**Background**

Offices need a tall, lockable storage cabinet with sliding glass doors, so that staff can see the contents and open it in narrow aisles. It stands against a wall in dry, heated rooms. The maker is a sheet-steel furniture works that will sell 20,000 a year at a middle price.

**Goals**

- Hold five rows of ten A4 lever-arch binders, each 320 mm high, 290 mm deep and 80 mm wide.
- Carry 50 kg on every level, spread evenly, with no more than 5 mm of sag.
- Let the user change shelf heights without tools, in steps of 60 mm or less.
- Open at least 320 mm clear on either half.
- Need no more than 15 N to slide a door, twenty times a day for ten years.
- Keep the doors in place under a 50 N push square to a door, at any height.
- Secure all doors with one lock, 850 to 1,050 mm above the floor.

**Constraints**

- Overall size: at most 1,000 mm wide, 500 mm deep with keys in place, and 2,050 mm high.
- Empty mass: at most 60 kg.
- Fixed to the wall, the empty cabinet must not tip under a 150 N forward pull at 1.6 m. The installer supplies two 6 mm screws to suit the wall.
- It ships flat. No packed piece may be wider than 550 mm.
- Two people without special training assemble it on site with hand tools.
- Tooling money is limited, so tools should serve more than one piece where they can.

## Design

**What the binders and the user ask for**

Ten binders need 800 mm of shelf, and five rows need at least 320 mm clear each. Each level carries 50 kg, or 490 N. The other load cases are the 50 N push on a door and the 150 N pull at 1.6 m.

**Decisions**

1. **Body 900 x 400 x 1,850 mm.** The shelf is 855 mm long. A body at the 1,000 mm limit would make the same shelf sag about 1.4 times as much, for binders nobody asked for. Shelves repeat every 346.5 mm, so a sixth row would need about 2,200 mm, over the height limit. Five rows fit in 1,850 mm.

2. **Two doors, each 460 mm wide, on two tracks 26 mm apart.** Three doors would open two thirds of the front, but add a track, a door and its running gear. Two doors open 409 mm on the right, or 371 mm beside the door stop, and 361 mm on the left. They are 20 mm thick, which leaves 6 mm between them, and overlap 41 mm when shut.

3. **Doors stand on wheels; the top only guides them.** Hanging them would put about 190 N on a 0.6 mm roof that spans 860 mm. The base is already stiffened for binders, so it carries the doors too.

4. **Sides are one constant folded section of 0.6 mm steel.** The front edge forms a 20 mm post, which hides 9.4 mm of the door's edge. The rear edge forms a 6 mm rebate, so the back and its screw heads stay clear of the wall. Channels welded inside at foot, sill and head take the screws of base and top.

5. **The back is two like halves.** One sheet would be 858 mm wide, over the packing limit. Each half is 429 mm wide. Screwed together and to the body, they keep it square, which doors and lock depend on.

6. **Shelves hang on S-shaped clips in slotted uprights.** Shelf and stiffener are 0.6 mm steel. Taken as one beam with I of about 13,600 mm⁴, the sag is 5 × 490 × 852³ / (384 × 210,000 × 13,600) = 1.4 mm. The thin sheet between the ribs adds to this; I estimate 2.8 mm at worst. Slots come every 49.5 mm, and seven steps give 326.5 mm clear.

7. **Door frames are 0.8 mm folded steel around 4 mm toughened glass.** A pane weighs 0.338 × 1.613 × 0.004 × 2,500 = 5.5 kg, and a finished door about 9.5 kg. The pane sits in rubber with 9 mm of cover and 3 mm of room beyond the rubber, because toughened glass is cut only to within 2 mm. PVC strips snap on behind it without screws.

8. **Grooved acetal wheels run on 6 mm steel axles.** The tread is 20 mm in diameter. With friction of 0.25, a door needs 95 × 0.25 × 3/10 = 7 N. The groove is 3 mm deep and 6.6 mm wide, over a 6 mm rail.

9. **Upper guides adjust in height.** Set, they stand 1.1 mm under the track's roof and 20 mm deep in the track, so with the base unloaded the door cannot lift out of a 3 mm groove. Let down 5.5 mm, they allow 6.6 mm of lift, and the door can be hung. Their own screws hold them up by friction alone, and a guide that slipped could let a glass door off its rail and on to someone. So each guide takes a stop screw once the door is hung, through a slot with 1.5 mm of travel, all of it upward. With the screw's play, a loose guide sinks 0.15 mm at most, and lift stays within 1.1 + 0.15 = 1.25 mm on an unloaded base. That leaves 1.75 mm of groove for the rails' sag under load, which must be worked out before release.

10. **Foam strips and one stop end the travel.** The 10 mm foam keeps screw heads and lock surround off the steel. Without the stop, the rear door's pull would disappear behind the front door. The stop leaves its pocket 12.5 mm clear, or 2.5 mm with the foam crushed flat.

11. **One push lock joins the doors.** Its 14.5 x 7 mm hammer head passes a 10 x 20 mm slot in the rear door and turns across it, catching 2.25 mm on each side. Shut doors fill the width between the foam strips, so once joined they slide only as far as foam and bolt give: 6.5 + 1.5 = 8 mm, where the 3.5 mm screw heads meet the side. The post still hides 1.4 mm of the door's edge. A 2 mm plate backs the lock.

12. **A bracket ties the body to the wall.** Free-standing and empty, the cabinet tips at about 530 × 0.17 / 1.6 = 56 N. With the bracket 1,825 mm up, a 150 N pull puts (150 × 1.6 − 530 × 0.17) / 1.825 = 82 N on it.

**Making 20,000 a year**

- Backs, top, base and shelves: turret punched and folded on a press brake, one thickness per piece, with notches where flanges meet.
- Sides, uprights, rails, tracks, stiffeners, stiles and door rails: punched and roll formed, so each keeps one section along its length. Both sides share one set of rolls, and so do the two stiffeners.
- Clips, roller housings, side channels, door stop and wall bracket: progressive dies, with pilot holes. The lock plate takes one stroke of a compound die.
- Welded steel is powder coated after welding. Clips, housings and bracket are zinc plated.
- Wheels, guides, pulls and lock surround: injection moulded, with draft and even walls.
- Gaskets and glass retainers: extruded and cut to length.
- Axles: cold headed, then riveted over.
- Bought: panes, lock and keys, foam strips, setting blocks, nuts and screws.

**Assembly**

At the works:
1. Weld nuts, channels, uprights, stop, rails, tracks and stiffeners to their panels. Weld the door frames. Coat everything.
2. Clinch the nuts and rivet the wheels into their housings.
3. Glaze the doors; fit rollers, guides, pulls, surround and lock. Stick on the foam.

On site:
1. With the body lying on its front, screw the sides to the base through its open underside, then the top to the sides from the open back.
2. Join the back halves, square the body, and screw on back and wall bracket. Tighten all screws.
3. Stand the body up, level it on packing (levelling feet aren't in the model yet) and fix it to the wall from inside.
4. Hook in the clips and set the shelves on them.
5. Hang the rear door, then the front door, with guides down and lock released.
6. Push the guides up, tighten them, drive in their stop screws, and try doors and lock.

**Check against the brief**

| Target | Verdict |
|---|---|
| Five rows of ten binders | Met: 855 mm long, 310 mm deep, at least 326.5 mm clear unloaded, 321.5 mm under a shelf that sags the full 5 mm |
| 50 kg a level, 5 mm sag | To be tested; estimate 2.8 mm for a shelf at 50 kg. The base, which also bears 190 N of doors, is still to be calculated |
| Shelf steps of 60 mm or less, no tools | Step met: 49.5 mm. Clips hook in by hand; moving a shelf with the doors hung, one half open at a time, is to be tested |
| 320 mm opening | Met: on the narrower half, 361 mm between frame edges and 358 mm at the door's screw heads |
| 15 N to slide a door | About 7 N by sum; to be tested with guide friction |
| Twenty openings a day for ten years | To be tested |
| 50 N push on a door | To be tested, with the floor loaded, since sag in the base adds to the 1.1 mm of lift |
| One lock, 850 to 1,050 mm up | Met: 948 mm, holds both doors |
| Size | Met: 900 wide, 1,850 high, about 444 deep with keys in and lock released |
| Mass of 60 kg | Met: 54 kg |
| 150 N pull at 1.6 m | To be tested; 82 N on the bracket |
| Ships flat, 550 mm wide at most | Met: the widest piece is a door, 467 mm over its screw heads |
| Tools that serve more than one piece | Met where sections match: sides, stiffeners, stiles, gaskets, retainers |
| Two people, hand tools | To be tested; 30 body screws |
| Middle price | Not costed |

**Weak spots**

- The roof is not rated for load. I estimate that about 10 kg on it brings the rear track down on its guide. Open: stiffen the roof, or ask the buyer whether a marked limit will do.
- The cabinet is unsafe until it is fixed to the wall. It needs a warning on the body, which the model lacks.
- The base screws can be reached only with the body lying down.
- The rear door opens 48 mm less than the front one, to keep its pull in reach.
- Each roller housing hangs on one screw. If that loosens in the ten-year test, a second must be added.
- A guide whose stop screw is left out on site holds by friction alone. This hazard stays open until the guide has a catch that engages by itself.

design.py (build123d, millimetres) builds the pieces and their assembly, and ends with product, the parts list, where each made piece names the folder of its shop programs. Its other words: bodies: what moves as one, the first standing still; joins: how the copies of a body hold; joints: a tree, each at 0 in the pose drawn; after: joints that move first; holds_by: the pair that keeps a setting, or hand, or load; stops: copies that meet at the end of a range; couples: gears, screws, belts and cables; order: each copy with the way it comes from, and how far; show: about six seconds of the product at work; set: formed after fitting; comes_out: pulls right out; slack: loose by nature, but captive; in_place: wound, tied or threaded where it sits; carries: the load of its use; yearly: how many are made in a year; spec: the ratings, loads, sizes and flows of such a product; turn: leaves its place by turning. Part 1 of 2:

FILE: design.py
"""Flat-pack steel cabinet with two sliding glass doors. The front faces +x; the left side faces -y."""
from math import sqrt

from build123d import *


# Body
WIDTH, DEPTH, HEIGHT = 900, 400, 1850
PLINTH, HEADER, POST, RETURN = 90, 40, 20, 12
THIN, SHEET, STRIP = 0.6, 0.8, 1.2  # panels, sections and fittings; inner bend radius is one thickness
SEAM, FIT, END_GAP, RELIEF = 0.3, 0.5, 0.8, 2  # room at a fold or in a moulded bore, in a coated hole, beside a post; a flange's notch
REBATE, BACK_LIP = 6, 16  # the back and its screw heads lie in a rebate
FRONT, REAR, INNER = DEPTH / 2, REBATE - DEPTH / 2, WIDTH / 2 - POST
SIDE_SLOT, SIDE_SLOT_X, SIDE_SLOT_Z = (24, 3), 185, 300  # in the left side only
M4, M4_CLEAR, M4_WIDE = 4, 4.5, 5.5  # ISO 7045 M4 screws; the wide holes let the back be set square
WELD_TAB, WELD_NUT_D, WELD_NUT_H = (22, 11, 1), 6, 4  # tab weld nut for thin sheet
CLINCH, CLINCH_SHANK = (7.9, 2), (5.4, 0.9)  # self-clinching nut M4
SCREW, ROLLER_SCREW = (M4, 6, 8, 3.1), (M4, 5, 8, 3.1)  # shank and head
GUIDE_SCREW, PILOT = (4.2, 13, 8, 3.5), 0.75  # pan-head tapping screw, and its pilot hole as a share of its diameter
DIE_PILOT = 5  # hole that leads a strip through its die

# Channels that close the sides at foot, sill and head, and take the screws of base and top
CHANNEL_X, CHANNEL_L, CHANNEL_LEG, SCREW_LEG = -3, 380, 42, 28
CHANNEL_SCREW_X, CHANNEL_SCREW = (-120, 120), 20
BASE_FLANGE, TOP_FLANGE, REAR_FLANGE = 82, 28, 40
FLANGE_END = FRONT - RETURN / 2  # the end flanges run on to the posts, and carry tracks and header

# Back, in two like halves
BACK_H, BACK_Z, BACK_FLANGE, SEAM_L = 1790, 950, 14, 1710
BACK_ROW, BACK_SCREW_Y = 875, (60, 380)
POST_SCREW_Y, POST_SCREW_Z = INNER - 9, (-600, 0, 600)
SEAM_SCREW_Z, SEAM_SCREW_X = (720, -240), 7.5

# Wall bracket against tipping: it bridges the rebate, and takes two 6 mm wall screws that are driven from inside
BRACKET_L, BRACKET_CROWN, BRACKET_H, BRACKET_T = 140, 104, 30, 1
ANCHOR_Y, ANCHOR_D, ANCHOR_ACCESS = 37, 6.6, 15

# Uprights, shelves and clips
UPRIGHT_X, UPRIGHT_W, UPRIGHT_L, WELD_FLANGE = (100, -150), 30, 1600, 9
SLOT, SLOT_PITCH, SLOT_FIRST, SLOTS = (17, 9), 49.5, 157, 29  # five rows of A4 binders, each 325 clear
SHELF_SLOTS = (4, 11, 18, 25)
CLIP_W, CLIP_DROP, CLIP_HOOK, CLIP_LIP = 16, 18, 5, 7
HOOK_GAP, SEAT_GAP = 1.5, 2.4  # inside the clip's upper and lower hem
CLIP_Y, CLIP_SINK = (HOOK_GAP - SHEET) / 2, sqrt(HOOK_GAP**2 - SHEET**2) / 2  # the hook settles on the slot's edge
SHELF_X, SHELF_D, SHELF_H, SHELF_RETURN, SHELF_NOTCH = -24, 310, 20, 16, 3
SHELF_L = 2 * (INNER - CLIP_Y - STRIP) - (SEAT_GAP - THIN)
SHELF_UP = SHELF_H - SHELF_NOTCH - CLIP_DROP - CLIP_SINK - sqrt(SEAT_GAP**2 - THIN**2) / 2
STIFFENER, STIFFENER_L, BASE_STIFFENER_L, BASE_STIFFENER_X = (30, 18), 852, 856, (162, -25)  # the first lies under both rails

# Doors
DOOR_W, DOOR_H, DOOR_T, DOOR_FOOT = 460, 1715, 20, 97
STILE, DOOR_RAIL, REVEAL = 70, 60, 7.5
DOOR_RETURN = 16
DOOR_FACE, TRACK_PITCH = 185, 26
BUFFER, BUFFER_W, BUFFER_L = 10, 12, 1580  # foam strips take a door's knock before its screw heads or lock meet the side
STOP_W, STOP_H, STOP_L = 20, 48, 240  # keeps the rear pull's pocket clear of the front door, even with the foam crushed flat
DOOR_EDGE = WIDTH / 2 - THIN - BUFFER
DOOR_Y, DOOR_Z, TRAVEL = DOOR_EDGE - DOOR_W / 2, DOOR_FOOT + DOOR_H / 2, 2 * DOOR_EDGE - DOOR_W
REAR_TRAVEL = TRAVEL - STOP_H
TRACK_X = (DOOR_FACE - DOOR_T / 2, DOOR_FACE - DOOR_T / 2 - TRACK_PITCH)
WINDOW_W, WINDOW_H = DOOR_W - 2 * STILE, DOOR_H - 2 * DOOR_RAIL
ROLLER_SCREW_Z, GUIDE_SCREW_Z, GUIDE_STOP_Z = 29, 49, 25  # the first above the door's foot, the others below the guide's shoulder

# Glazing
GLASS, COVER, GASKET, GRIP, FIN, SQUEEZE = 4, 9, 1.5, 0.3, 1.5, 0.7
GASKET_W, GASKET_T = COVER + GASKET, GLASS + 2 * GASKET
EDGE_GAP, BLOCK_W, BLOCK_L = 3, 6, 50  # room all round, as toughened glass is cut within 2; setting blocks fill it at the foot
POCKET, POCKET_WALL = GASKET_W + EDGE_GAP, 10.5
RETAINER, RETAINER_BARB, RETAINER_NOSE = 1.2, 2.2, 3  # the barb reaches past the lip's bend on to its flat
RETAINER_PLAY, RETAINER_LEAD = 0.6, 0.5  # room beyond the coated wall's edge, so that the barb drops home; chamfer at the slot's mouth
SHORT_RETAINER_L = WINDOW_W - 2  # its nose goes in between the coated stiles

# Running gear
RAIL_W, RAIL_H, RAIL_L = 6, 5, 894
TRACK_W, TRACK_H, TRACK_L = 24, 22, 856
WHEEL_D, TREAD_D, WHEEL_W, GROOVE_W, HUB_D, WHEEL_WALL = 26, 20, 11, 6.6, 10, 2.2
AXLE_D, TENON_D, AXLE_HEAD, SET_HEAD, HEAD_H = 6, 4, 8, 6.5, 1.5
AXLE_Y, AXLE_Z = 16, PLINTH + RAIL_H + TREAD_D / 2 - DOOR_FOOT
HOUSING_W, HOUSING_L, HOUSING_H = 14.4, 24, 62
GUIDE_W, GUIDE_H, GUIDE_HEAD_L, PLUG_W, PLUG_H, GUIDE_L, GUIDE_WALL = 21, 30, 19, 18, 58, 36, 2
GUIDE_DROP, GUIDE_SET = 5.5, 1.5  # down and up in its screw's slot: let down, the door lifts off its rail; set 1 under the track's roof, it cannot
SWING = 2.5  # degrees that a door's foot swings out to pass the plinth
BOSS_D, BOSS_L = 8.4, 14

# Pull
PULL, PULL_RIM, PULL_Y, PULL_Z = (28, 110), 1.5, 26, 972
CUP, CUP_DEPTH, CUP_R, BARB, BARB_L, BARB_PITCH = (22, 102), 13, 4, 0.8, 12, 44

# Lock and keys
LOCK_Y, LOCK_Z = 29, 948  # from the front door's edge, above the floor
OVERLAP = 2 * (DOOR_W - DOOR_EDGE)
SURROUND, SURROUND_H, SURROUND_TIP, SURROUND_UP, SURROUND_KNEE = (26, 78), 9, 3, 16, 22
SURROUND_WALL, PEG_D, PEG_Z = 2, 3, 30
LOCK_D, LOCK_FLATS, LOCK_HEAD, LOCK_L, NUT_AF, NUT_H = 16, 14, 20, 16, 19, 4  # M16 x 1 cabinet lock
PLUNGER_D, PLUNGER_L, BOLT_D, BOLT_REACH, STROKE = 12, 21, 7, 32, 12
HOOK_L, HOOK_T, STRIKE = 14.5, 3, (10, 20)  # the bolt's hammer head passes an upright slot and turns behind the rear door's face
LOCK_PLATE, LOCK_PLATE_R = (54, 50, 2), 3  # backs the stile's face when a locked door is pulled
BLADE, BLADE_L, KEY_OUT, KEY_HEAD, KEY_EYE, EYE_D, TANG = (7, 2), 26, 16, (21, 25, 4), 20, 4.5, 10
RING_D, RING_WIRE = 25, 1.4
RING_DROP = EYE_D / 2 + sqrt((RING_D - RING_WIRE)**2 - KEY_HEAD[2]**2) / 2

ON_FLOOR = (Align.CENTER, Align.CENTER, Align.MIN)
HANGING = (Align.CENTER, Align.CENTER, Align.MAX)


def section(points, t, plane=Plane.XY):
    """Sheet of thickness t, folded square at each point; the metal lies on the left of the path."""
    points = [Vector(p) for p in points]
    left = [Vector(0, 0, t / 2).cross((b - a).normalized()) for a, b in zip(points, points[1:])]
    middle = [p + before + after for p, before, after in zip(points, [Vector()] + left, left + [Vector()])]
    with BuildSketch(plane) as sheet:
        with BuildLine():
            FilletPolyline(middle, radius=1.5 * t)
        trace(line_width=t)
    return sheet.sketch


def hat(width, height, t, plane=Plane.XY):
    """Hat section standing on its two welding flanges."""
    w, foot = width / 2 - t, width / 2 + WELD_FLANGE
    return section([(-foot, 0), (-w, 0), (-w, height - t), (w, height - t), (w, 0), (foot, 0)], t, plane)


def holes(places, d=M4_CLEAR):
    """Holes through the sheet at each place."""
    with Locations(*places):
        Cylinder(d / 2, 4 * STRIP, mode=Mode.SUBTRACT)


def at(x, y, z, way, along=None):
    return Plane((x, y, z), x_dir=along, z_dir=way).location


def side(hand):
    """Side panel with a post at the front and a rebate at the rear; hand is 1 on the left, -1 on the right."""
    points = [(REAR, POST + BACK_LIP), (REAR, POST), (-FRONT, POST), (-FRONT, 0), (FRONT, 0), (FRONT, POST), (FRONT - RETURN, POST)]
    with BuildPart() as panel:
        extrude(section([(x, hand * y) for x, y in points][::hand], THIN), HEIGHT, dir=(0, 0, 1))
        holes([at(REAR, hand * (WIDTH / 2 - POST_SCREW_Y), BACK_Z + z, (1, 0, 0)) for z in POST_SCREW_Z])
    return panel.part


def make_left_side():
    with BuildPart() as panel:
        add(side(1))
        with BuildSketch(Plane.XZ), Locations((SIDE_SLOT_X, SIDE_SLOT_Z)):
            SlotOverall(*SIDE_SLOT, rotation=90)
        extrude(amount=-THIN, mode=Mode.SUBTRACT)
    return panel.part


def make_right_side():
    return side(-1)


def make_side_channel():
    """J section: its long leg is welded to the side, its short leg lies at y = 0 and takes the screws."""
    web = THIN - POST
    with BuildPart() as channel:
        extrude(section([(0, -SCREW_LEG), (0, 0), (web, 0), (web, -CHANNEL_LEG)], SHEET, Plane.YZ), CHANNEL_L / 2, both=True)
        holes([at(0, web, -CHANNEL_LEG / 2, (0, 1, 0))], DIE_PILOT)
        holes([at(x, 0, -CHANNEL_SCREW, (0, 1, 0)) for x in CHANNEL_SCREW_X])
    return channel.part


def make_upright():
    crown = POST - THIN
    with BuildPart() as upright:
        extrude(hat(UPRIGHT_W, crown, SHEET), UPRIGHT_L, dir=(0, 0, 1))
        with BuildSketch(Plane.XZ.offset(-crown)):
            with Locations(*[(0, SLOT_FIRST + i * SLOT_PITCH + SLOT[1] / 2) for i in range(SLOTS)]):
                RectangleRounded(*SLOT, SHEET / 2)
        extrude(amount=SHEET, mode=Mode.SUBTRACT)
    return upright.part


def make_door_stop():
    with BuildPart() as stop:
        extrude(hat(STOP_W, STOP_H, THIN), STOP_L / 2, both=True)
        holes([at(0, STOP_H, 0, (0, 1, 0))], DIE_PILOT)
    return stop.part


def tray(fascia, flange, screws, row, t):
    """Top or base, its face at z = 0: a fascia, end flanges for the side channels, and a rear flange for the back."""
    rear = REAR + t + RELIEF
    with BuildPart() as part:
        points = [(FRONT - RETURN, -fascia), (FRONT, -fascia), (FRONT, 0), (REAR, 0), (REAR, -REAR_FLANGE)]
        extrude(section(points, t, Plane.XZ), INNER - END_GAP, both=True)
        with BuildSketch(), Locations((REAR, -INNER), (REAR, INNER)):
            Rectangle(2 * (rear - REAR), 2 * (BACK_LIP + END_GAP))
            Rectangle(2 * (FLANGE_END + RELIEF - REAR), 2 * (t + RELIEF))
        extrude(amount=-REAR_FLANGE, mode=Mode.SUBTRACT)
        extrude(section([(INNER, -flange), (INNER, 0), (-INNER, 0), (-INNER, -flange)], t, Plane.YZ.offset(rear)), FLANGE_END - rear, dir=(1, 0, 0))
        holes([at(CHANNEL_X + x, y, z, (0, 1, 0)) for x in CHANNEL_SCREW_X for y in (-INNER, INNER) for z in screws])
        holes([at(REAR, hand * y, row, (1, 0, 0)) for hand in (-1, 1) for y in BACK_SCREW_Y])
    return part.part


def make_base():
    return tray(PLINTH, BASE_FLANGE, (-CHANNEL_SCREW, CHANNEL_SCREW - PLINTH), BACK_Z - BACK_ROW - PLINTH, SHEET)


def make_top():
    row = BACK_Z + BACK_ROW - HEIGHT
    with BuildPart() as top:
        add(tray(HEADER, TOP_FLANGE, (-CHANNEL_SCREW,), row, THIN))
        holes([at(REAR, y, row, (1, 0, 0)) for y in (-ANCHOR_Y, ANCHOR_Y)], ANCHOR_ACCESS)
    return top.part


def make_back():
    """The other half is this one turned end for end, so each nut of the seam meets a wide hole."""
    with BuildPart() as back:
        extrude(section([(-THIN, INNER - 1), (-THIN, 0), (BACK_FLANGE - THIN, 0)], THIN), BACK_H / 2, both=True)
        with Locations((0, 0, -BACK_H / 2), (0, 0, BACK_H / 2)):
            Box(2 * BACK_FLANGE, 2 * RELIEF, BACK_H - SEAM_L, mode=Mode.SUBTRACT)
        holes([at(0, y, z, (1, 0, 0)) for y in BACK_SCREW_Y for z in (-BACK_ROW, BACK_ROW)], M4_WIDE)
        holes([at(0, ANCHOR_Y, z, (1, 0, 0)) for z in (-BACK_ROW, BACK_ROW)], ANCHOR_ACCESS)
        holes([at(0, POST_SCREW_Y, z, (1, 0, 0)) for z in POST_SCREW_Z], M4_WIDE)
        holes([at(SEAM_SCREW_X, 0, z, (0, 1, 0)) for z in SEAM_SCREW_Z], M4_WIDE)
        holes([at(SEAM_SCREW_X, 0, -z, (0, 1, 0)) for z in SEAM_SCREW_Z])
    return back.part


def make_wall_bracket():
    """Flat hat: its feet lie on the back at x = 0, under the two middle screws, and its crown lies on the wall."""
    wall, crown, foot = THIN - REBATE, BRACKET_CROWN / 2, BRACKET_L / 2
    with BuildPart() as bracket:
        points = [(0, -foot), (0, BRACKET_T - crown), (wall + BRACKET_T, BRACKET_T - crown),
                  (wall + BRACKET_T, crown - BRACKET_T), (0, crown - BRACKET_T), (0, foot)]
        extrude(section(points, BRACKET_T), BRACKET_H / 2, both=True)
        holes([at(0, hand * BACK_SCREW_Y[0], 0, (1, 0, 0)) for hand in (-1, 1)])
        holes([at(wall, hand * ANCHOR_Y, 0, (1, 0, 0)) for hand in (-1, 1)], ANCHOR_D)
    return bracket.part


def make_shelf():
    # The four corners are tack welded, so that the long edges hang on the end flanges; the tacks are left out
    x, y, corner = SHELF_D / 2, SHELF_L / 2, 2 * THIN + SEAM
    with BuildPart() as shelf:
        edges = [(x - SHELF_RETURN, -SHELF_H), (x, -SHELF_H), (x, 0), (-x, 0), (-x, -SHELF_H), (SHELF_RETURN - x, -SHELF_H)]
        extrude(section(edges, THIN, Plane.XZ), y - corner, both=True)
        extrude(section([(y, -SHELF_H), (y, 0), (-y, 0), (-y, -SHELF_H)], THIN, Plane.YZ), x - corner, both=True)
        with Locations(*[(u - SHELF_X, 0, -SHELF_H) for u in UPRIGHT_X]):
            Box(SLOT[0], WIDTH, 2 * SHELF_NOTCH, mode=Mode.SUBTRACT)
    return shelf.part


def stiffener(length):
    with BuildPart() as part:
        extrude(hat(*STIFFENER, THIN, Plane.XZ), length / 2, both=True)
    return part.part


def make_stiffener():
    return stiffener(STIFFENER_L)


def make_base_stiffener():
    return stiffener(BASE_STIFFENER_L)


def make_clip():
    """S-hook: the upper hem hangs in a slot, the lower one takes the shelf's end flange."""
    body, hook, seat = STRIP / 2, (HOOK_GAP + STRIP) / 2, (SEAT_GAP + STRIP) / 2
    with BuildPart() as clip:
        with BuildSketch(Plane.YZ):
            with BuildLine():
                Line((body - 2 * hook, -CLIP_HOOK), (body - 2 * hook, 0))
                ThreePointArc((body - 2 * hook, 0), (body - hook, hook), (body, 0))
                Line((body, 0), (body, -CLIP_DROP))
                ThreePointArc((body, -CLIP_DROP), (body + seat, -CLIP_DROP - seat), (body + 2 * seat, -CLIP_DROP))
                Line((body + 2 * seat, -CLIP_DROP), (body + 2 * seat, CLIP_LIP - CLIP_DROP))
            trace(line_width=STRIP)
        extrude(amount=CLIP_W / 2, both=True)
        with Locations(at(0, 0, -CLIP_DROP / 2, (0, 1, 0))):
            Cylinder(DIE_PILOT / 2, STRIP, align=ON_FLOOR, mode=Mode.SUBTRACT)
    return clip.part


def make_lower_rail():
    with BuildPart() as rail:
        extrude(hat(RAIL_W, RAIL_H, SHEET, Plane.XZ), RAIL_L / 2, both=True)
    return rail.part


def make_upper_track():
    x = TRACK_W / 2
    with BuildPart() as track:
        extrude(section([(x, -TRACK_H), (x, 0), (-x, 0), (-x, -TRACK_H)], SHEET, Plane.XZ), TRACK_L / 2, both=True)
    return track.part


def door_member(face, length):
    """Length of door section: its face at x = 0, its outer edge at y = 0, a pocket for the glass behind the window's edge."""
    points = [(-DOOR_T, DOOR_RETURN), (-DOOR_T, 0), (0, 0), (0, face), (-REVEAL, face),
              (-REVEAL, face - POCKET), (-REVEAL - POCKET_WALL, face - POCKET)]
    with BuildPart() as member:
        extrude(section(points, SHEET), length / 2, both=True)
    return member.part


def stile(up):
    """A door's left stile has up = 1; its right stile is the same section upside down, up = -1."""
    with BuildPart() as part:
        add(door_member(STILE, DOOR_H))
        holes([at(-DOOR_T / 2, 0, up * (ROLLER_SCREW_Z - DOOR_H / 2), (0, 1, 0))])
        # The guide's own screw lets it down; the stop screw, driven once the door is hung, does not
        for z, drop in ((GUIDE_SCREW_Z, GUIDE_DROP), (GUIDE_STOP_Z, 0)):
            with BuildSketch(Plane.XZ), Locations((-DOOR_T / 2, up * (DOOR_H / 2 + GUIDE_DROP + (GUIDE_SET - drop) / 2 - z))):
                SlotCenterToCenter(drop + GUIDE_SET, M4_CLEAR, rotation=90)
            extrude(amount=-SHEET, mode=Mode.SUBTRACT)
    return part.part


def pull_stile(up):
    with BuildPart() as part:
        add(stile(up))
        with BuildSketch(Plane.YZ), Locations((PULL_Y, up * (PULL_Z - DOOR_Z))):
            RectangleRounded(CUP[0] + FIT, CUP[1] + FIT, CUP_R)
        extrude(amount=-SHEET, mode=Mode.SUBTRACT)
    return part.part


def make_front_pull_stile():
    return pull_stile(-1)


def make_rear_pull_stile():
    return pull_stile(1)


def lock_hole():
    with BuildSketch() as hole:
        Circle((LOCK_D + FIT) / 2)
        Rectangle(LOCK_HEAD, LOCK_FLATS + FIT, mode=Mode.INTERSECT)
    return hole.sketch


def make_lock_stile():
    with BuildPart() as part:
        add(stile(1))
        with BuildSketch(Plane.YZ), Locations((LOCK_Y, LOCK_Z - DOOR_Z)):
            add(lock_hole())
        extrude(amount=-SHEET, mode=Mode.SUBTRACT)
        holes([at(0, LOCK_Y, LOCK_Z + PEG_Z - DOOR_Z, (1, 0, 0))], PEG_D + FIT)
    return part.part


def make_lock_plate():
    with BuildPart() as plate:
        with BuildSketch():
            RectangleRounded(*LOCK_PLATE[:2], LOCK_PLATE_R)
            add(lock_hole(), mode=Mode.SUBTRACT)
        extrude(amount=-LOCK_PLATE[2])
    return plate.part


def make_strike_stile():
    with BuildPart() as part:
        add(stile(-1))
        with BuildSketch(Plane.YZ), Locations((OVERLAP - LOCK_Y, DOOR_Z - LOCK_Z)):
            RectangleRounded(*STRIKE, 2)
        extrude(amount=-SHEET, mode=Mode.SUBTRACT)
    return part.part


def make_door_rail():
    return door_member(DOOR_RAIL, WINDOW_W)


def make_pane():
    with BuildPart() as pane:
        Box(GLASS, WINDOW_W + 2 * COVER, WINDOW_H + 2 * COVER)
    return pane.part


GASKET_SECTION = [(0, 0), (-GASKET - GRIP, 0), (-GASKET, -COVER), (-GASKET - GLASS, -COVER), (GRIP - GASKET - GLASS, 0),
                  (-GASKET_T, 0), (-GASKET_T, -5), (-GASKET_T - FIN, -3), (-GASKET_T - FIN, -4), (-GASKET_T, -6.5),
                  (-GASKET_T, -GASKET_W), (0, -GASKET_W)]


def gasket(length):
    """Mitred channel whose lips grip the glass, with a leaning fin behind; length is that of the window's edge, which lies at y = 0."""
    with BuildPart() as channel:
        with BuildSketch():
            Polygon(*GASKET_SECTION, align=None)
        extrude(amount=length / 2 + GASKET_W, both=True)
        for end in (-1, 1):
            split(bisect_by=Plane((0, 0, end * length / 2), z_dir=(0, -1, -end)))
    return channel.part


def make_long_gasket():
    return gasket(WINDOW_H)


def make_short_gasket():
    return gasket(WINDOW_W)


def retainer_section():
    """The slot straddles the pocket's wall, the barb snaps round the lip, and the arm bends the gasket's fin down."""
    arm, back, catch = SQUEEZE - GASKET_T - FIN, -POCKET_WALL - RETAINER_PLAY, SHEET + 0.1
    inner, outer = 0.1 - POCKET, -POCKET - SHEET - 0.1
    barb, nose = outer + RETAINER_BARB, catch + RETAINER_NOSE
    return [(arm, -1), (arm, inner + RETAINER_LEAD), (arm - RETAINER_LEAD, inner), (back, inner), (back, outer),
            (catch, outer), (catch, barb), (catch + 0.5, barb), (nose, outer), (nose, outer - RETAINER),
            (back - RETAINER, outer - RETAINER), (back - RETAINER, inner + RETAINER), (arm - RETAINER, inner + RETAINER), (arm - RETAINER, -1)]


def retainer(length):
    with BuildPart() as strip:
        with BuildSketch():
            Polygon(*retainer_section(), align=None)
        extrude(amount=length / 2, both=True)
    return strip.part


def make_long_retainer():
    return retainer(WINDOW_H)


def make_short_retainer():
    return retainer(SHORT_RETAINER_L)


def make_setting_block():
    with BuildPart() as block:
        Box(BLOCK_W, EDGE_GAP, BLOCK_L, align=(Align.MIN, Align.MIN, Align.CENTER))
    return block.part

def make_roller_housing():
    x = HOUSING_W / 2
    with BuildPart() as housing:
        extrude(section([(-x, HOUSING_L), (-x, SHEET), (x, SHEET), (x, HOUSING_L)], STRIP), HOUSING_H, dir=(0, 0, 1))
        holes([at(x, AXLE_Y, AXLE_Z, (1, 0, 0))], AXLE_D + 0.2)
        holes([at(-x, AXLE_Y, AXLE_Z, (1, 0, 0))], TENON_D + 0.2)
        holes([at(0, SHEET, ROLLER_SCREW_Z, (0, 1, 0))], CLINCH_SHANK[0])
    return housing.part

def make_axle(tail=(SET_HEAD, HEAD_H)):
    """Shoulder rivet, as set: the shoulder keeps the housing from pinching the wheel."""
    with BuildPart() as axle:
        with Locations((0, 0, HOUSING_W / 2)):
            Cylinder(AXLE_HEAD / 2, HEAD_H, align=ON_FLOOR)
            Cylinder(AXLE_D / 2, HOUSING_W - STRIP, align=HANGING)
            Cylinder(TENON_D / 2, HOUSING_W, align=HANGING)
        with Locations((0, 0, -HOUSING_W / 2)):
            Cylinder(tail[0] / 2, tail[1], align=HANGING)
    return axle.part


def make_wheel():
    bore, side, web, rim = (AXLE_D + SEAM) / 2, WHEEL_W / 2, WHEEL_WALL / 2, TREAD_D / 2 - WHEEL_WALL
    with BuildPart() as wheel:
        with BuildSketch(Plane.XZ) as half:
            Polygon((bore, 0), (TREAD_D / 2, 0), (TREAD_D / 2, GROOVE_W / 2), (WHEEL_D / 2, GROOVE_W / 2 + 0.4), (WHEEL_D / 2, side),
                    (rim + 0.2, side), (rim, web), (HUB_D / 2 + 0.2, web), (HUB_D / 2, side), (bore + 0.06, side), align=None)
            fillet(half.vertices().group_by(Axis.Y)[1], 0.7)
            mirror(about=Plane.XZ)
        revolve(axis=Axis.Z)
    return wheel.part


def make_guide():
    """Cored block: its plug fills the stile's open head; its wider head runs in the track, set back so as to stop short of the top's end flange."""
    pilot, rim = PILOT * GUIDE_SCREW[0] / 2, Plane.XZ.offset(-GUIDE_L)
    with BuildPart() as guide:
        with BuildSketch(rim) as plug, Locations((0, GUIDE_WALL)):
            Rectangle(PLUG_W, PLUG_H + GUIDE_WALL, align=(Align.CENTER, Align.MAX))
            fillet(plug.vertices().group_by(Axis.Y)[0], 4)
        extrude(amount=GUIDE_L - SHEET, taper=1)
        chamfer(guide.edges().group_by(Axis.Y)[0], 0.6)
        with BuildSketch(rim) as head:
            Rectangle(GUIDE_W, GUIDE_H, align=(Align.CENTER, Align.MIN))
            fillet(head.vertices().group_by(Axis.Y)[-1], 4)
        extrude(amount=GUIDE_HEAD_L, taper=1)
        with BuildSketch(rim), Locations((0, GUIDE_H / 2)):
            RectangleRounded(GUIDE_W - 2 * GUIDE_WALL, GUIDE_H - 2 * GUIDE_WALL, 2)
        extrude(amount=GUIDE_HEAD_L - GUIDE_WALL, taper=1, mode=Mode.SUBTRACT)
        with BuildSketch(rim), Locations((0, (GUIDE_WALL - PLUG_H) / 2)):
            RectangleRounded(PLUG_W - 2 * GUIDE_WALL, PLUG_H - GUIDE_WALL, 2)
        extrude(amount=GUIDE_L - SHEET - GUIDE_WALL, taper=1, mode=Mode.SUBTRACT)
        with Locations(*[at(0, SHEET, -z, (0, 1, 0)) for z in (GUIDE_SCREW_Z, GUIDE_STOP_Z)]):
            Cone(BOSS_D / 2, BOSS_D / 2 - 0.3, BOSS_L, align=ON_FLOOR)
            fillet(guide.edges().filter_by_position(Axis.Y, SHEET + GUIDE_WALL - 0.1, SHEET + GUIDE_WALL + 0.1), 0.6)
            Cone(pilot + 0.1, pilot - 0.05, BOSS_L, align=ON_FLOOR, mode=Mode.SUBTRACT)
    return guide.part


def pull_pocket():
    with BuildPart() as pocket:
        with BuildSketch(Plane.YZ.offset(PULL_RIM)):
            RectangleRounded(CUP[0] - 2 * PULL_RIM, CUP[1] - 2 * PULL_RIM, CUP_R - PULL_RIM)
        extrude(amount=-CUP_DEPTH, taper=1)
        fillet(pocket.edges().group_by(Axis.X)[0], 1)
    return pocket.part


def make_pull():
    """Recessed cup with a rim; four barbs snap behind the stile's face."""
    with BuildPart() as pull:
        with BuildSketch(Plane.YZ):
            RectangleRounded(*PULL, CUP_R + 1)
        extrude(amount=PULL_RIM)
        fillet(pull.edges().group_by(Axis.X)[-1], 1)
        with BuildSketch(Plane.YZ):
            RectangleRounded(*CUP, CUP_R)
        extrude(amount=-CUP_DEPTH, taper=1)
        fillet(pull.edges().group_by(Axis.X)[0], 2.5)
        with BuildSketch(*[Plane.XY.offset(z) for z in (-BARB_PITCH / 2, BARB_PITCH / 2)]):
            catch, wall = -SHEET - 0.4, CUP[0] / 2
            Polygon((catch, wall + BARB), (catch - 0.6, wall + BARB), (catch - 4, wall - 0.2), (catch, wall - 0.2), align=None)
            mirror(about=Plane.XZ)
        extrude(amount=BARB_L / 2, both=True)
        add(pull_pocket(), mode=Mode.SUBTRACT)
    return pull.part


def surround_slope(drop=0):
    return Plane((0, SURROUND_KNEE, SURROUND_H - drop), z_dir=(0, SURROUND_H - SURROUND_TIP, SURROUND_UP + SURROUND[1] / 2 - SURROUND_KNEE))


def surround_pockets():
    with BuildPart() as pockets:
        with BuildSketch() as outline:
            with Locations((0, SURROUND_UP)):
                SlotOverall(SURROUND[1] - 2 * SURROUND_WALL, SURROUND[0] - 2 * SURROUND_WALL, rotation=90)
            Circle(LOCK_HEAD / 2 + SURROUND_WALL, mode=Mode.SUBTRACT)
            fillet([v for v in outline.vertices() if abs(v.Y) < LOCK_HEAD / 2], 0.7)
            with Locations((0, PEG_Z)):
                Circle(PEG_D / 2, mode=Mode.SUBTRACT)
        extrude(amount=SURROUND_H - SURROUND_WALL, taper=1)
        split(bisect_by=surround_slope(SURROUND_WALL), keep=Keep.BOTTOM)
    return pockets.part


def make_surround():
    """Shell on the lock's axis, z out of the door and y up; a peg keeps it upright."""
    with BuildPart() as surround:
        with BuildSketch(), Locations((0, SURROUND_UP)):
            SlotOverall(SURROUND[1], SURROUND[0], rotation=90)
        extrude(amount=SURROUND_H, taper=2)
        split(bisect_by=surround_slope(), keep=Keep.BOTTOM)
        fillet([e for e in surround.edges() if e.bounding_box().min.Z > 1], 1.2)
        add(surround_pockets(), mode=Mode.SUBTRACT)
        with Locations((0, 0, SURROUND_WALL)):
            Cone(LOCK_HEAD / 2 + 0.15, LOCK_HEAD / 2 + 0.3, SURROUND_H - SURROUND_WALL, align=ON_FLOOR, mode=Mode.SUBTRACT)
            Cylinder((LOCK_D + SEAM) / 2, SURROUND_WALL, align=HANGING, mode=Mode.SUBTRACT)
        with Locations((0, PEG_Z)):
            Cylinder(PEG_D / 2, 2.5, align=HANGING)
    return surround.part


def make_lock_body():
    with BuildPart() as body:
        with BuildSketch(Plane.XY.offset(SURROUND_WALL)):
            Circle(LOCK_D / 2)
            Rectangle(LOCK_D, LOCK_FLATS, mode=Mode.INTERSECT)
        extrude(amount=-LOCK_L - SURROUND_WALL)
        with Locations((0, 0, SURROUND_H)):
            Cylinder(LOCK_HEAD / 2, SURROUND_H - SURROUND_WALL, align=HANGING)
            CounterBoreHole(BOLT_D / 2 + 0.05, PLUNGER_D / 2 + 0.05, PLUNGER_L)
    return body.part


def make_lock_plunger():
    # The plug that the key turns is drawn as one with the plunger and its bolt
    with BuildPart() as plunger:
        with BuildSketch(Plane.XY.offset(-BOLT_REACH)):
            SlotOverall(HOOK_L, BOLT_D)
        extrude(amount=HOOK_T)
        chamfer(plunger.edges().group_by(Axis.Z)[0], 1)
        with Locations((0, 0, SURROUND_H)):
            Cylinder(PLUNGER_D / 2, PLUNGER_L, align=HANGING)
            Cylinder(BOLT_D / 2, SURROUND_H + BOLT_REACH - HOOK_T, align=HANGING)
            Box(BLADE[1] + 0.1, BLADE[0] + 0.1, SURROUND_H + BLADE_L - KEY_OUT, align=HANGING, mode=Mode.SUBTRACT)
    return plunger.part


def make_lock_nut():
    with BuildPart() as nut:
        with BuildSketch():
            RegularPolygon(NUT_AF / 2, 6, major_radius=False, rotation=30)
            Circle(LOCK_D / 2, mode=Mode.SUBTRACT)
        extrude(amount=-NUT_H)
    return nut.part


def make_key():
    y = BLADE[0] / 2
    with BuildPart() as key:
        with BuildSketch(Plane.YZ):
            Polygon((y, TANG), (-y, TANG), (-y, 3 - BLADE_L), (-1, -BLADE_L), (1, -BLADE_L), (y, 3 - BLADE_L), align=None)
            with Locations((y + 0.5, -BLADE_L / 2 - 2)), GridLocations(0, 3.5, 1, 4):
                RegularPolygon(1.8, 4, mode=Mode.SUBTRACT)
        extrude(amount=BLADE[1] / 2, both=True)
    return key.part


def make_key_head():
    with BuildPart() as head:
        with BuildSketch(Plane.YZ) as outline:
            Rectangle(*KEY_HEAD[:2], align=(Align.CENTER, Align.MIN))
            fillet(outline.vertices().group_by(Axis.Y)[-1], 9)
            fillet(outline.vertices().group_by(Axis.Y)[0], 2)
            with Locations((0, KEY_EYE)):
                Circle(EYE_D / 2, mode=Mode.SUBTRACT)
        extrude(amount=KEY_HEAD[2] / 2, both=True)
        Box(BLADE[1], BLADE[0], TANG, align=ON_FLOOR, mode=Mode.SUBTRACT)
    return head.part


def make_key_ring():
    with BuildPart() as ring:
        Torus(RING_D / 2, RING_WIRE / 2)
    return ring.part


def make_buffer(length):
    with BuildPart() as buffer:
        Box(BUFFER_W, BUFFER, length, align=(Align.CENTER, Align.MIN, Align.CENTER))
    return buffer.part


def make_weld_nut():
    with BuildPart() as nut:
        Box(*WELD_TAB, align=ON_FLOOR)
        Cylinder(WELD_NUT_D / 2, WELD_NUT_H, align=ON_FLOOR)
        Hole(M4 / 2)
    return nut.part


def make_clinch_nut():
    with BuildPart() as nut:
        Cylinder(CLINCH[0] / 2, CLINCH[1], align=ON_FLOOR)
        Cylinder(CLINCH_SHANK[0] / 2, CLINCH_SHANK[1], align=HANGING)
        Hole(M4 / 2)
    return nut.part


def make_screw(d, length, head_d, head_h):
    """Pan head with a cross recess."""
    with BuildPart() as screw:
        Cylinder(head_d / 2, head_h, align=ON_FLOOR)
        fillet(screw.edges().sort_by(Axis.Z)[-1], 0.55 * head_h)
        Cylinder(d / 2, length, align=HANGING)
        with Locations((0, 0, head_h)), PolarLocations(0, 2, angular_range=180):
            Box(d, d / 4, d / 2, align=HANGING, mode=Mode.SUBTRACT)
    return screw.part


# Places. Lists that serve both doors begin with the front one, and each door's with its left edge.
HANDS, FLIPPED = (-1, 1), Rot(180, 0, 0)
DOORS = [Pos(DOOR_FACE, DOOR_Y, DOOR_Z), Pos(DOOR_FACE - TRACK_PITCH, -DOOR_Y, DOOR_Z)]
LEFT, RIGHT = Pos(0, -DOOR_W / 2, 0), Pos(0, DOOR_W / 2, 0) * FLIPPED
RAILS = [door * Rot(a, 0, 0) * Pos(0, -DOOR_H / 2, 0) for door in DOORS for a in (90, -90)]
LONG_EDGES = [door * edge * Pos(-REVEAL, STILE, 0) for door in DOORS for edge in (LEFT, RIGHT)]
SHORT_EDGES = [rail * Pos(-REVEAL, DOOR_RAIL, 0) for rail in RAILS]
BLOCKS = [sill * Pos(-GASKET_T, -POCKET, hand * WINDOW_W / 4) for sill in SHORT_EDGES[::2] for hand in HANDS]
FEET = [door * Pos(-DOOR_T / 2, 0, -DOOR_H / 2) * Rot(0, 0, a) * LEFT for door in DOORS for a in (0, 180)]
HEADS = [foot * Pos(0, 0, DOOR_H + GUIDE_DROP) for foot in FEET]
AXLES = [foot * Pos(0, AXLE_Y, AXLE_Z) * Rot(0, 90, 0) for foot in FEET]
PULLS = [Pos(DOOR_FACE, DOOR_EDGE - PULL_Y, PULL_Z), Pos(DOOR_FACE - TRACK_PITCH, PULL_Y - DOOR_EDGE, PULL_Z)]
LOCK = Plane((DOOR_FACE, LOCK_Y - OVERLAP / 2, LOCK_Z), x_dir=(0, 1, 0), z_dir=(1, 0, 0)).location
EYE = LOCK * Pos(0, 0, KEY_OUT + KEY_EYE)
RING = EYE * Pos(0, -RING_DROP, 0)
KEYS = [LOCK * Pos(0, 0, KEY_OUT), RING * Pos(0, -RING_DROP - KEY_EYE, 0) * Rot(-90, 0, 0)]
CROWNS = [Pos(x, hand * INNER, 0) * Rot(0, 0, 90 + 90 * hand) for hand in HANDS for x in UPRIGHT_X]
CHANNELS = [Pos(CHANNEL_X, hand * INNER, z) * Rot(0, 0, 90 + 90 * hand) * Rot(0, roll, 0)
            for hand in HANDS for z, roll in ((0, 180), (PLINTH, 0), (HEIGHT, 0))]
LEVELS = [PLINTH + SLOT_FIRST + i * SLOT_PITCH for i in SHELF_SLOTS]
SHELVES = [Pos(SHELF_X, 0, z + SHELF_UP) for z in LEVELS]
TRACK_ENDS = [Pos(x, hand * (WIDTH / 2 - THIN), DOOR_Z) * Rot(0, 0, 90 + 90 * hand) for hand in HANDS for x in TRACK_X]
BACKS = [Pos(REAR, 0, BACK_Z), Pos(REAR, 0, BACK_Z) * FLIPPED]
TRAY_ROWS = [(SHEET, -BACK_ROW), (THIN, BACK_ROW)]
BACK_SCREWS = [at(REAR - THIN - (BRACKET_T if z > 0 and y < BRACKET_L / 2 else 0), hand * y, BACK_Z + z, (-1, 0, 0))
               for z in (-BACK_ROW, BACK_ROW) for hand in HANDS for y in BACK_SCREW_Y]

if __name__ == "__main__":
    upright, back, shelf, clip = make_upright(), make_back(), make_shelf(), make_clip()
    shelf_stiffener, base_stiffener, clinch_nut, roller_screw = make_stiffener(), make_base_stiffener(), make_clinch_nut(), make_screw(*ROLLER_SCREW)
    lower_rail, upper_track, buffer, screw = make_lower_rail(), make_upper_track(), make_buffer(BUFFER_L), make_screw(*SCREW)
    door_rail, pane, long_gasket, short_gasket = make_door_rail(), make_pane(), make_long_gasket(), make_short_gasket()
    long_retainer, short_retainer, pull, guide = make_long_retainer(), make_short_retainer(), make_pull(), make_guide()
    housing, axle, wheel, key, key_head = make_roller_housing(), make_axle(), make_wheel(), make_key(), make_key_head()
    channel, weld_nut, setting_block, guide_screw = make_side_channel(), make_weld_nut(), make_setting_block(), make_screw(*GUIDE_SCREW)
    assembly = Compound(children=[
        Pos(0, 0, PLINTH) * make_base(),  # Base-1
        Pos(0, -WIDTH / 2, 0) * make_left_side(),  # Left side-1
        Pos(0, WIDTH / 2, 0) * make_right_side(),  # Right side-1
        Pos(0, 0, HEIGHT) * make_top(),  # Top-1
        *[place * back for place in BACKS],  # Back
        Pos(REAR - THIN, 0, BACK_Z + BACK_ROW) * make_wall_bracket(),  # Wall bracket-1
        *[place * channel for place in CHANNELS],  # Side channel
        *[crown * Pos(0, THIN - POST, PLINTH) * upright for crown in CROWNS],  # Upright
        *[Pos(x, 0, PLINTH) * lower_rail for x in TRACK_X],  # Lower rail
        *[Pos(x, 0, HEIGHT - THIN) * upper_track for x in TRACK_X],  # Upper track
        *[place * shelf for place in SHELVES],  # Shelf
        *[place * Pos(0, 0, -THIN) * FLIPPED * shelf_stiffener for place in SHELVES],  # Stiffener
        *[Pos(x, 0, PLINTH - SHEET) * FLIPPED * base_stiffener for x in BASE_STIFFENER_X],  # Base stiffener
        *[crown * Pos(0, CLIP_Y, z - CLIP_SINK) * clip for z in LEVELS for crown in CROWNS],  # Clip
        *[place * buffer for place in TRACK_ENDS[:3]],  # Buffer
        TRACK_ENDS[3] * make_door_stop(),  # Door stop-1
        TRACK_ENDS[3] * Pos(0, STOP_H, 0) * make_buffer(STOP_L),  # Stop buffer-1
        *[place * at(x, -SHEET, -CHANNEL_SCREW, (0, -1, 0), (1, 0, 0)) * weld_nut for place in CHANNELS for x in CHANNEL_SCREW_X],  # Channel nut
        *[at(REAR + THIN, hand * POST_SCREW_Y, BACK_Z + z, (1, 0, 0), (0, 0, 1)) * weld_nut for hand in HANDS for z in POST_SCREW_Z],  # Post nut
        *[at(REAR + t, hand * y, BACK_Z + z, (1, 0, 0), (0, 1, 0)) * weld_nut for t, z in TRAY_ROWS for hand in HANDS for y in BACK_SCREW_Y],  # Tray nut
        *[place * at(SEAM_SCREW_X, THIN, -z, (0, 1, 0), (0, 0, 1)) * weld_nut for place in BACKS for z in SEAM_SCREW_Z],  # Seam nut
        *[CHANNELS[i] * at(x, SHEET, -CHANNEL_SCREW, (0, 1, 0)) * screw for i in (0, 1, 3, 4) for x in CHANNEL_SCREW_X],  # Base screw
        *[CHANNELS[i] * at(x, THIN, -CHANNEL_SCREW, (0, 1, 0)) * screw for i in (2, 5) for x in CHANNEL_SCREW_X],  # Top screw
        *[place * screw for place in BACK_SCREWS],  # Back screw
        *[place * at(-THIN, POST_SCREW_Y, z, (-1, 0, 0)) * screw for place in BACKS for z in POST_SCREW_Z],  # Post screw
        *[place * at(SEAM_SCREW_X, THIN, z, (0, 1, 0)) * screw for place in BACKS for z in SEAM_SCREW_Z],  # Seam screw
        DOORS[0] * LEFT * make_lock_stile(),  # Lock stile-1
        DOORS[0] * RIGHT * make_front_pull_stile(),  # Front pull stile-1
        DOORS[1] * LEFT * make_rear_pull_stile(),  # Rear pull stile-1
        DOORS[1] * RIGHT * make_strike_stile(),  # Strike stile-1
        *[place * door_rail for place in RAILS],  # Door rail
        *[door * Pos(-REVEAL - GASKET_T / 2, 0, 0) * pane for door in DOORS],  # Pane
        *[place * long_gasket for place in LONG_EDGES],  # Long gasket
        *[place * short_gasket for place in SHORT_EDGES],  # Short gasket
        *[place * long_retainer for place in LONG_EDGES],  # Long retainer
        *[place * short_retainer for place in SHORT_EDGES],  # Short retainer
        *[place * setting_block for place in BLOCKS],  # Setting block
        *[foot * housing for foot in FEET],  # Roller housing
        *[place * axle for place in AXLES],  # Axle
        *[place * wheel for place in AXLES],  # Wheel
        *[foot * at(0, SHEET + STRIP, ROLLER_SCREW_Z, (0, 1, 0)) * clinch_nut for foot in FEET],  # Roller nut
        *[foot * at(0, 0, ROLLER_SCREW_Z, (0, -1, 0)) * roller_screw for foot in FEET],  # Roller screw
        *[head * guide for head in HEADS],  # Guide
        *[head * at(0, 0, -GUIDE_SCREW_Z, (0, -1, 0)) * guide_screw for head in HEADS],  # Guide screw
        *[head * at(0, 0, -GUIDE_STOP_Z, (0, -1, 0)) * guide_screw for head in HEADS],  # Guide stop screw
        *[place * pull for place in PULLS],  # Pull
        LOCK * make_surround(),  # Surround-1
        LOCK * make_lock_body(),  # Lock body-1
        LOCK * make_lock_plunger(),  # Lock plunger-1
        LOCK * Pos(0, 0, -SHEET) * make_lock_plate(),  # Lock plate-1
        LOCK * Pos(0, 0, -SHEET - LOCK_PLATE[2]) * make_lock_nut(),  # Lock nut-1
        *[place * key for place in KEYS],  # Key
        *[place * key_head for place in KEYS],  # Key head
        RING * make_key_ring(),  # Key ring-1
    ])


def copies(piece, first, last=None):
    return [f"{piece}-{n}" for n in range(first, (last or first) + 1)]


def share(piece, i, each):
    """The copies of a piece that belong to door, side, channel, tray or back half number i, counted from 0."""
    return copies(piece, i * each + 1, (i + 1) * each)


def put(names, way, travel):
    return {"put": names, "from": way, "travel": travel}


def made(name, material, finish):
    return {name: {"folder": name.lower().replace(" ", "_"), "material": material, "finish": finish}}


UP, DOWN, AHEAD, BEHIND, LEFTWARD, RIGHTWARD = [0, 0, 1], [0, 0, -1], [1, 0, 0], [-1, 0, 0], [0, -1, 0], [0, 1, 0]
SIDES, TRAYS = ("Left side-1", "Right side-1"), ("Base-1", "Top-1")
DOOR_NAMES, STILES = ("front door", "rear door"), (("Lock stile-1", "Front pull stile-1"), ("Rear pull stile-1", "Strike stile-1"))
DOOR_PIECES = {"Door rail": 2, "Pane": 1, "Long gasket": 2, "Short gasket": 2, "Long retainer": 2, "Short retainer": 2, "Setting block": 2,
               "Roller housing": 2, "Roller nut": 2, "Axle": 2, "Roller screw": 2, "Guide": 2, "Guide screw": 2, "Guide stop screw": 2, "Pull": 1}
BLACK = "#2a282a paint"
LOCK_UNIT, KEY_UNIT = f"push-and-turn lock for sliding doors, hammer-head bolt, M16 x 1, {STROKE} mm stroke", "wafer lock key with plastic head"

def door_copies(i):
    return [*STILES[i], *(name for piece, each in DOOR_PIECES.items() for name in share(piece, i, each))]

def door_steps(i):
    def pair(piece, ways=(LEFTWARD, RIGHTWARD)):
        return [put([name], way, 30) for name, way in zip(share(piece, i, 2), ways)]

    steps = [{"put": [STILES[i][0]]}, *([put(["Lock plate-1"], UP, HEIGHT - LOCK_Z)] if i == 0 else []),
             put(share("Door rail", i, 2), RIGHTWARD, 30), put([STILES[i][1]], RIGHTWARD, 30), put(share("Setting block", i, 2), UP, 30),
             {"group": f"glass {i + 1}", "steps": [{"put": share("Pane", i, 1)}, *pair("Long gasket"), *pair("Short gasket", (DOWN, UP))]},
             put([f"@glass {i + 1}"], BEHIND, 30), put(share("Long retainer", i, 2), BEHIND, 30),
             put(share("Short retainer", i, 2), BEHIND, 30)]
    for n, inside, way in ((2 * i + 1, RIGHTWARD, AHEAD), (2 * i + 2, LEFTWARD, BEHIND)):
        steps += [{"group": f"roller {n}", "steps": [{"put": [f"Roller housing-{n}"]}, put([f"Roller nut-{n}"], inside, 30),
                                                     put([f"Wheel-{n}"], DOWN, 30), put([f"Axle-{n}"], way, 30)]},
                  put([f"@roller {n}"], DOWN, 50)]
    return steps + [*pair("Roller screw"), put(share("Guide", i, 2), UP, 60), *pair("Guide screw"), *pair("Guide stop screw"),
                    put(share("Pull", i, 1), AHEAD, 20)]


def hang(i):
    """With guides let down and lock released, a door's head goes up into its track, its foot swings in, and its wheels drop on the rail."""
    return {"put": [f"@{DOOR_NAMES[i]}"], "turn": {"at": [TRACK_X[i], 0, HEIGHT - TRACK_H / 2], "axis": LEFTWARD, "angle": SWING},
            "path": [[0, HANDS[i] * POST, -HEADER], [DEPTH / 2, 0, 0]]}


def side_steps(i, inward, *fittings):
    steps = [{"put": [SIDES[i]]}, put(share("Post nut", i, 3), AHEAD, 20)]
    for n, mouth in enumerate((UP, DOWN, DOWN), 3 * i):
        steps += [{"group": f"channel {n + 1}", "steps": [{"put": share("Side channel", n, 1)}, put(share("Channel nut", n, 2), mouth, 30)]},
                  put([f"@channel {n + 1}"], inward, 50)]
    return steps + [put(names, inward, 50) for names in (share("Upright", i, 2), *fittings)]


def work_lock(out):
    """A quarter turn sets the hammer head upright, the plunger moves in or out, and the key turns back."""
    return [{"move": {"lock.turn": 90, "ring": -20, "spare key": -70}, "seconds": 0.4}, {"move": {"lock.slide": out}, "seconds": 0.3},
            {"move": {"lock.turn": 0, "ring": 0, "spare key": 0}, "seconds": 0.4}]


product = {
    "name": "Tall steel cabinet with sliding glass doors",
    "yearly": 20000,
    "pieces": {
        **{k: v for name in ("Base", "Left side", "Right side", "Top", "Back", "Side channel", "Upright", "Lower rail", "Upper track", "Shelf", "Stiffener",
                             "Base stiffener", "Door stop", "Lock stile", "Lock plate", "Front pull stile", "Rear pull stile", "Strike stile", "Door rail")
           for k, v in made(name, "steel DC01", BLACK).items()},
        **made("Wall bracket", "steel DC01", "zinc steel"),
        **made("Clip", "steel DC01", "zinc steel"),
        **made("Roller housing", "steel DC01", "zinc steel"),
        "Axle": {"folder": "axle", "material": "cold-heading steel C10C", "finish": "zinc steel", "set": True},
        **made("Wheel", "acetal (POM)", "black plastic"),
        **made("Guide", "PA6", "black plastic"),
        **made("Pull", "ABS", "#bcbcbf plastic"),
        **made("Surround", "ABS", "black plastic"),
        **made("Long gasket", "rubber EPDM", "black rubber"),
        **made("Short gasket", "rubber EPDM", "black rubber"),
        **made("Long retainer", "PVC", "black plastic"),
        **made("Short retainer", "PVC", "black plastic"),
        "Setting block": {"bought": f"self-adhesive EPDM setting block {BLOCK_L} x {BLOCK_W} x {EDGE_GAP}", "material": "rubber EPDM", "finish": "black rubber"},
        "Pane": {"bought": f"toughened glass {WINDOW_W + 2 * COVER} x {WINDOW_H + 2 * COVER} x {GLASS}, edges ground", "material": "glass", "finish": "clear"},
        **{name: {"bought": f"self-adhesive EPDM foam strip {BUFFER_W} x {BUFFER}, {length} long", "material": "foam", "finish": "black rubber"}
           for name, length in (("Buffer", BUFFER_L), ("Stop buffer", STOP_L))},
        **{f"{place} screw": {"bought": "ISO7045 M{}x{}".format(*SCREW)} for place in ("Base", "Top", "Back", "Post", "Seam")},
        "Roller screw": {"bought": "ISO7045 M{}x{}".format(*ROLLER_SCREW)},  # bought with a nylon locking patch
        "Roller nut": {"bought": f"CLINCH M{M4}"},
        **{name: {"bought": "TAPPING {}x{}".format(*GUIDE_SCREW)} for name in ("Guide screw", "Guide stop screw")},
        **{f"{place} nut": {"bought": "tab weld nut M4, 22 x 11", "material": "steel", "finish": BLACK,
                            "threads": [{"male": False, "d": M4, "pitch": 0.7, "from": [0, 0, 0], "to": [0, 0, WELD_NUT_H]}]}
           for place in ("Channel", "Post", "Tray", "Seam")},
        "Lock body": {"bought": LOCK_UNIT, "material": "zinc", "finish": "chrome",
                      "threads": [{"male": True, "d": LOCK_D, "pitch": 1, "from": [0, 0, SURROUND_WALL], "to": [0, 0, -LOCK_L]}]},
        "Lock plunger": {"bought": LOCK_UNIT, "material": "zinc", "finish": "chrome"},
        "Lock nut": {"bought": "lock nut M16 x 1, 19 across flats", "material": "steel", "finish": "zinc steel",  # set with thread locker
                     "threads": [{"male": False, "d": LOCK_D, "pitch": 1, "from": [0, 0, 0], "to": [0, 0, -NUT_H]}]},
        "Key": {"bought": KEY_UNIT, "material": "brass", "finish": "nickel"},
        "Key head": {"bought": KEY_UNIT, "material": "ABS", "finish": "black plastic"},
        "Key ring": {"bought": "split key ring 25", "material": "spring steel", "finish": "nickel"},
    },
    "bodies": {
        "body": ["Base-1"],
        "front door": door_copies(0) + ["Lock plate-1", "Surround-1", "Lock body-1", "Lock nut-1"],
        "rear door": door_copies(1),
        **{f"wheel {n}": [f"Wheel-{n}"] for n in (1, 2, 3, 4)},
        "plunger": ["Lock plunger-1"], "key": ["Key-1", "Key head-1"], "ring": ["Key ring-1"], "spare key": ["Key-2", "Key head-2"],
    },
    "joins": [
        # spot and projection welds
        *[[name, panel, "weld"] for i, panel in enumerate(SIDES)
          for piece, each in (("Side channel", 3), ("Upright", 2), ("Post nut", 3)) for name in share(piece, i, each)],
        *[[name, f"Side channel-{n + 1}", "weld"] for n in range(6) for name in share("Channel nut", n, 2)],
        *[[name, TRAYS[i], "weld"] for i in (0, 1) for name in share("Tray nut", i, 4)],
        *[[name, f"Back-{i + 1}", "weld"] for i in (0, 1) for name in share("Seam nut", i, 2)],
        ["Door stop-1", "Right side-1", "weld"], ["Lock plate-1", "Lock stile-1", "weld"],
        *[[name, "Base-1", "weld"] for name in copies("Lower rail", 1, 2)],
        *[[name, "Top-1", "weld"] for name in copies("Upper track", 1, 2)],
        # spot welds along the stiffeners, and a tack from each end to the end flange
        *[[name, "Base-1", "weld"] for name in copies("Base stiffener", 1, 2)],
        *[[f"Stiffener-{n}", f"Shelf-{n}", "weld"] for n in (1, 2, 3, 4)],
        # TIG welds at the doors' corners, ground flush on the face
        *[[rail, stile, "weld"] for i in (0, 1) for rail in share("Door rail", i, 2) for stile in STILES[i]],
        # rigid hooks, kept seated by the load
        *[[f"Clip-{n + 1}", f"Upright-{n % 4 + 1}", "rests"] for n in range(16)],
        *[[f"Shelf-{n // 4 + 1}", f"Clip-{n + 1}", "rests"] for n in range(16)],
        # fitted after coating
        *[[f"Buffer-{n + 1}", SIDES[n // 2], "glue"] for n in range(3)], ["Stop buffer-1", "Door stop-1", "glue"],
        *[[f"Roller nut-{n}", f"Roller housing-{n}", "press"] for n in (1, 2, 3, 4)],
        *[[f"Axle-{n}", f"Roller housing-{n}", "stake"] for n in (1, 2, 3, 4)],
        *[[f"Setting block-{n + 1}", f"Door rail-{n // 2 * 2 + 1}", "glue"] for n in range(4)],
        *[[name, f"Pane-{i + 1}", "clamp"] for i in (0, 1) for name in share("Long gasket", i, 2) + share("Short gasket", i, 2)],
        *[[f"Long retainer-{n + 1}", STILES[n // 2][n % 2], "snap"] for n in range(4)],
        *[[f"Short retainer-{n}", f"Door rail-{n}", "snap"] for n in (1, 2, 3, 4)],
        ["Pull-1", "Front pull stile-1", "snap"], ["Pull-2", "Rear pull stile-1", "snap"],
    ],
    "joints": [
        *[{"name": name, "type": "slide", "on": "body", "moves": name, "at": list(door.position), "axis": way, "range": [0, travel],
           "after": {"lock.slide": STROKE}} for name, door, way, travel in zip(DOOR_NAMES, DOORS, (LEFTWARD, RIGHTWARD), (TRAVEL, REAR_TRAVEL))],
        *[{"name": f"wheel {n + 1}", "type": "hinge", "on": DOOR_NAMES[n // 2], "moves": f"wheel {n + 1}", "at": list(place.position), "axis": AHEAD}
          for n, place in enumerate(AXLES)],
        {"name": "lock", "type": "turn-slide", "on": "front door", "moves": "plunger", "at": list(LOCK.position), "axis": AHEAD,
         "range": {"slide": [0, STROKE], "turn": [0, 90]}, "after": {"lock.turn": 90}, "holds_by": ["Lock body-1", "Lock plunger-1"]},
        {"name": "key", "type": "slide", "on": "plunger", "moves": "key", "at": list(LOCK.position), "axis": AHEAD, "range": [0, BLADE_L], "comes_out": True},
        # The ring and the spare key swing every way; here each has one hinge
        {"name": "ring", "type": "hinge", "on": "key", "moves": "ring", "at": list(EYE.position), "axis": AHEAD, "slack": True},
        {"name": "spare key", "type": "hinge", "on": "ring", "moves": "spare key", "at": list(RING.position), "axis": AHEAD, "slack": True},
    ],
    "stops": [
        {"joint": "front door", "at": 0, "between": ["Front pull stile-1", "Buffer-3"]},
        {"joint": "front door", "at": TRAVEL, "between": ["Lock stile-1", "Buffer-1"]},
        {"joint": "rear door", "at": 0, "between": ["Rear pull stile-1", "Buffer-2"]},
        {"joint": "rear door", "at": REAR_TRAVEL, "between": ["Strike stile-1", "Stop buffer-1"]},
    ],
    "couples": [{"follows": f"wheel {n + 1}", "drive": DOOR_NAMES[n // 2], "between": [f"Wheel-{n + 1}", f"Lower rail-{n // 2 + 1}"], "friction": True}
                for n in range(4)],
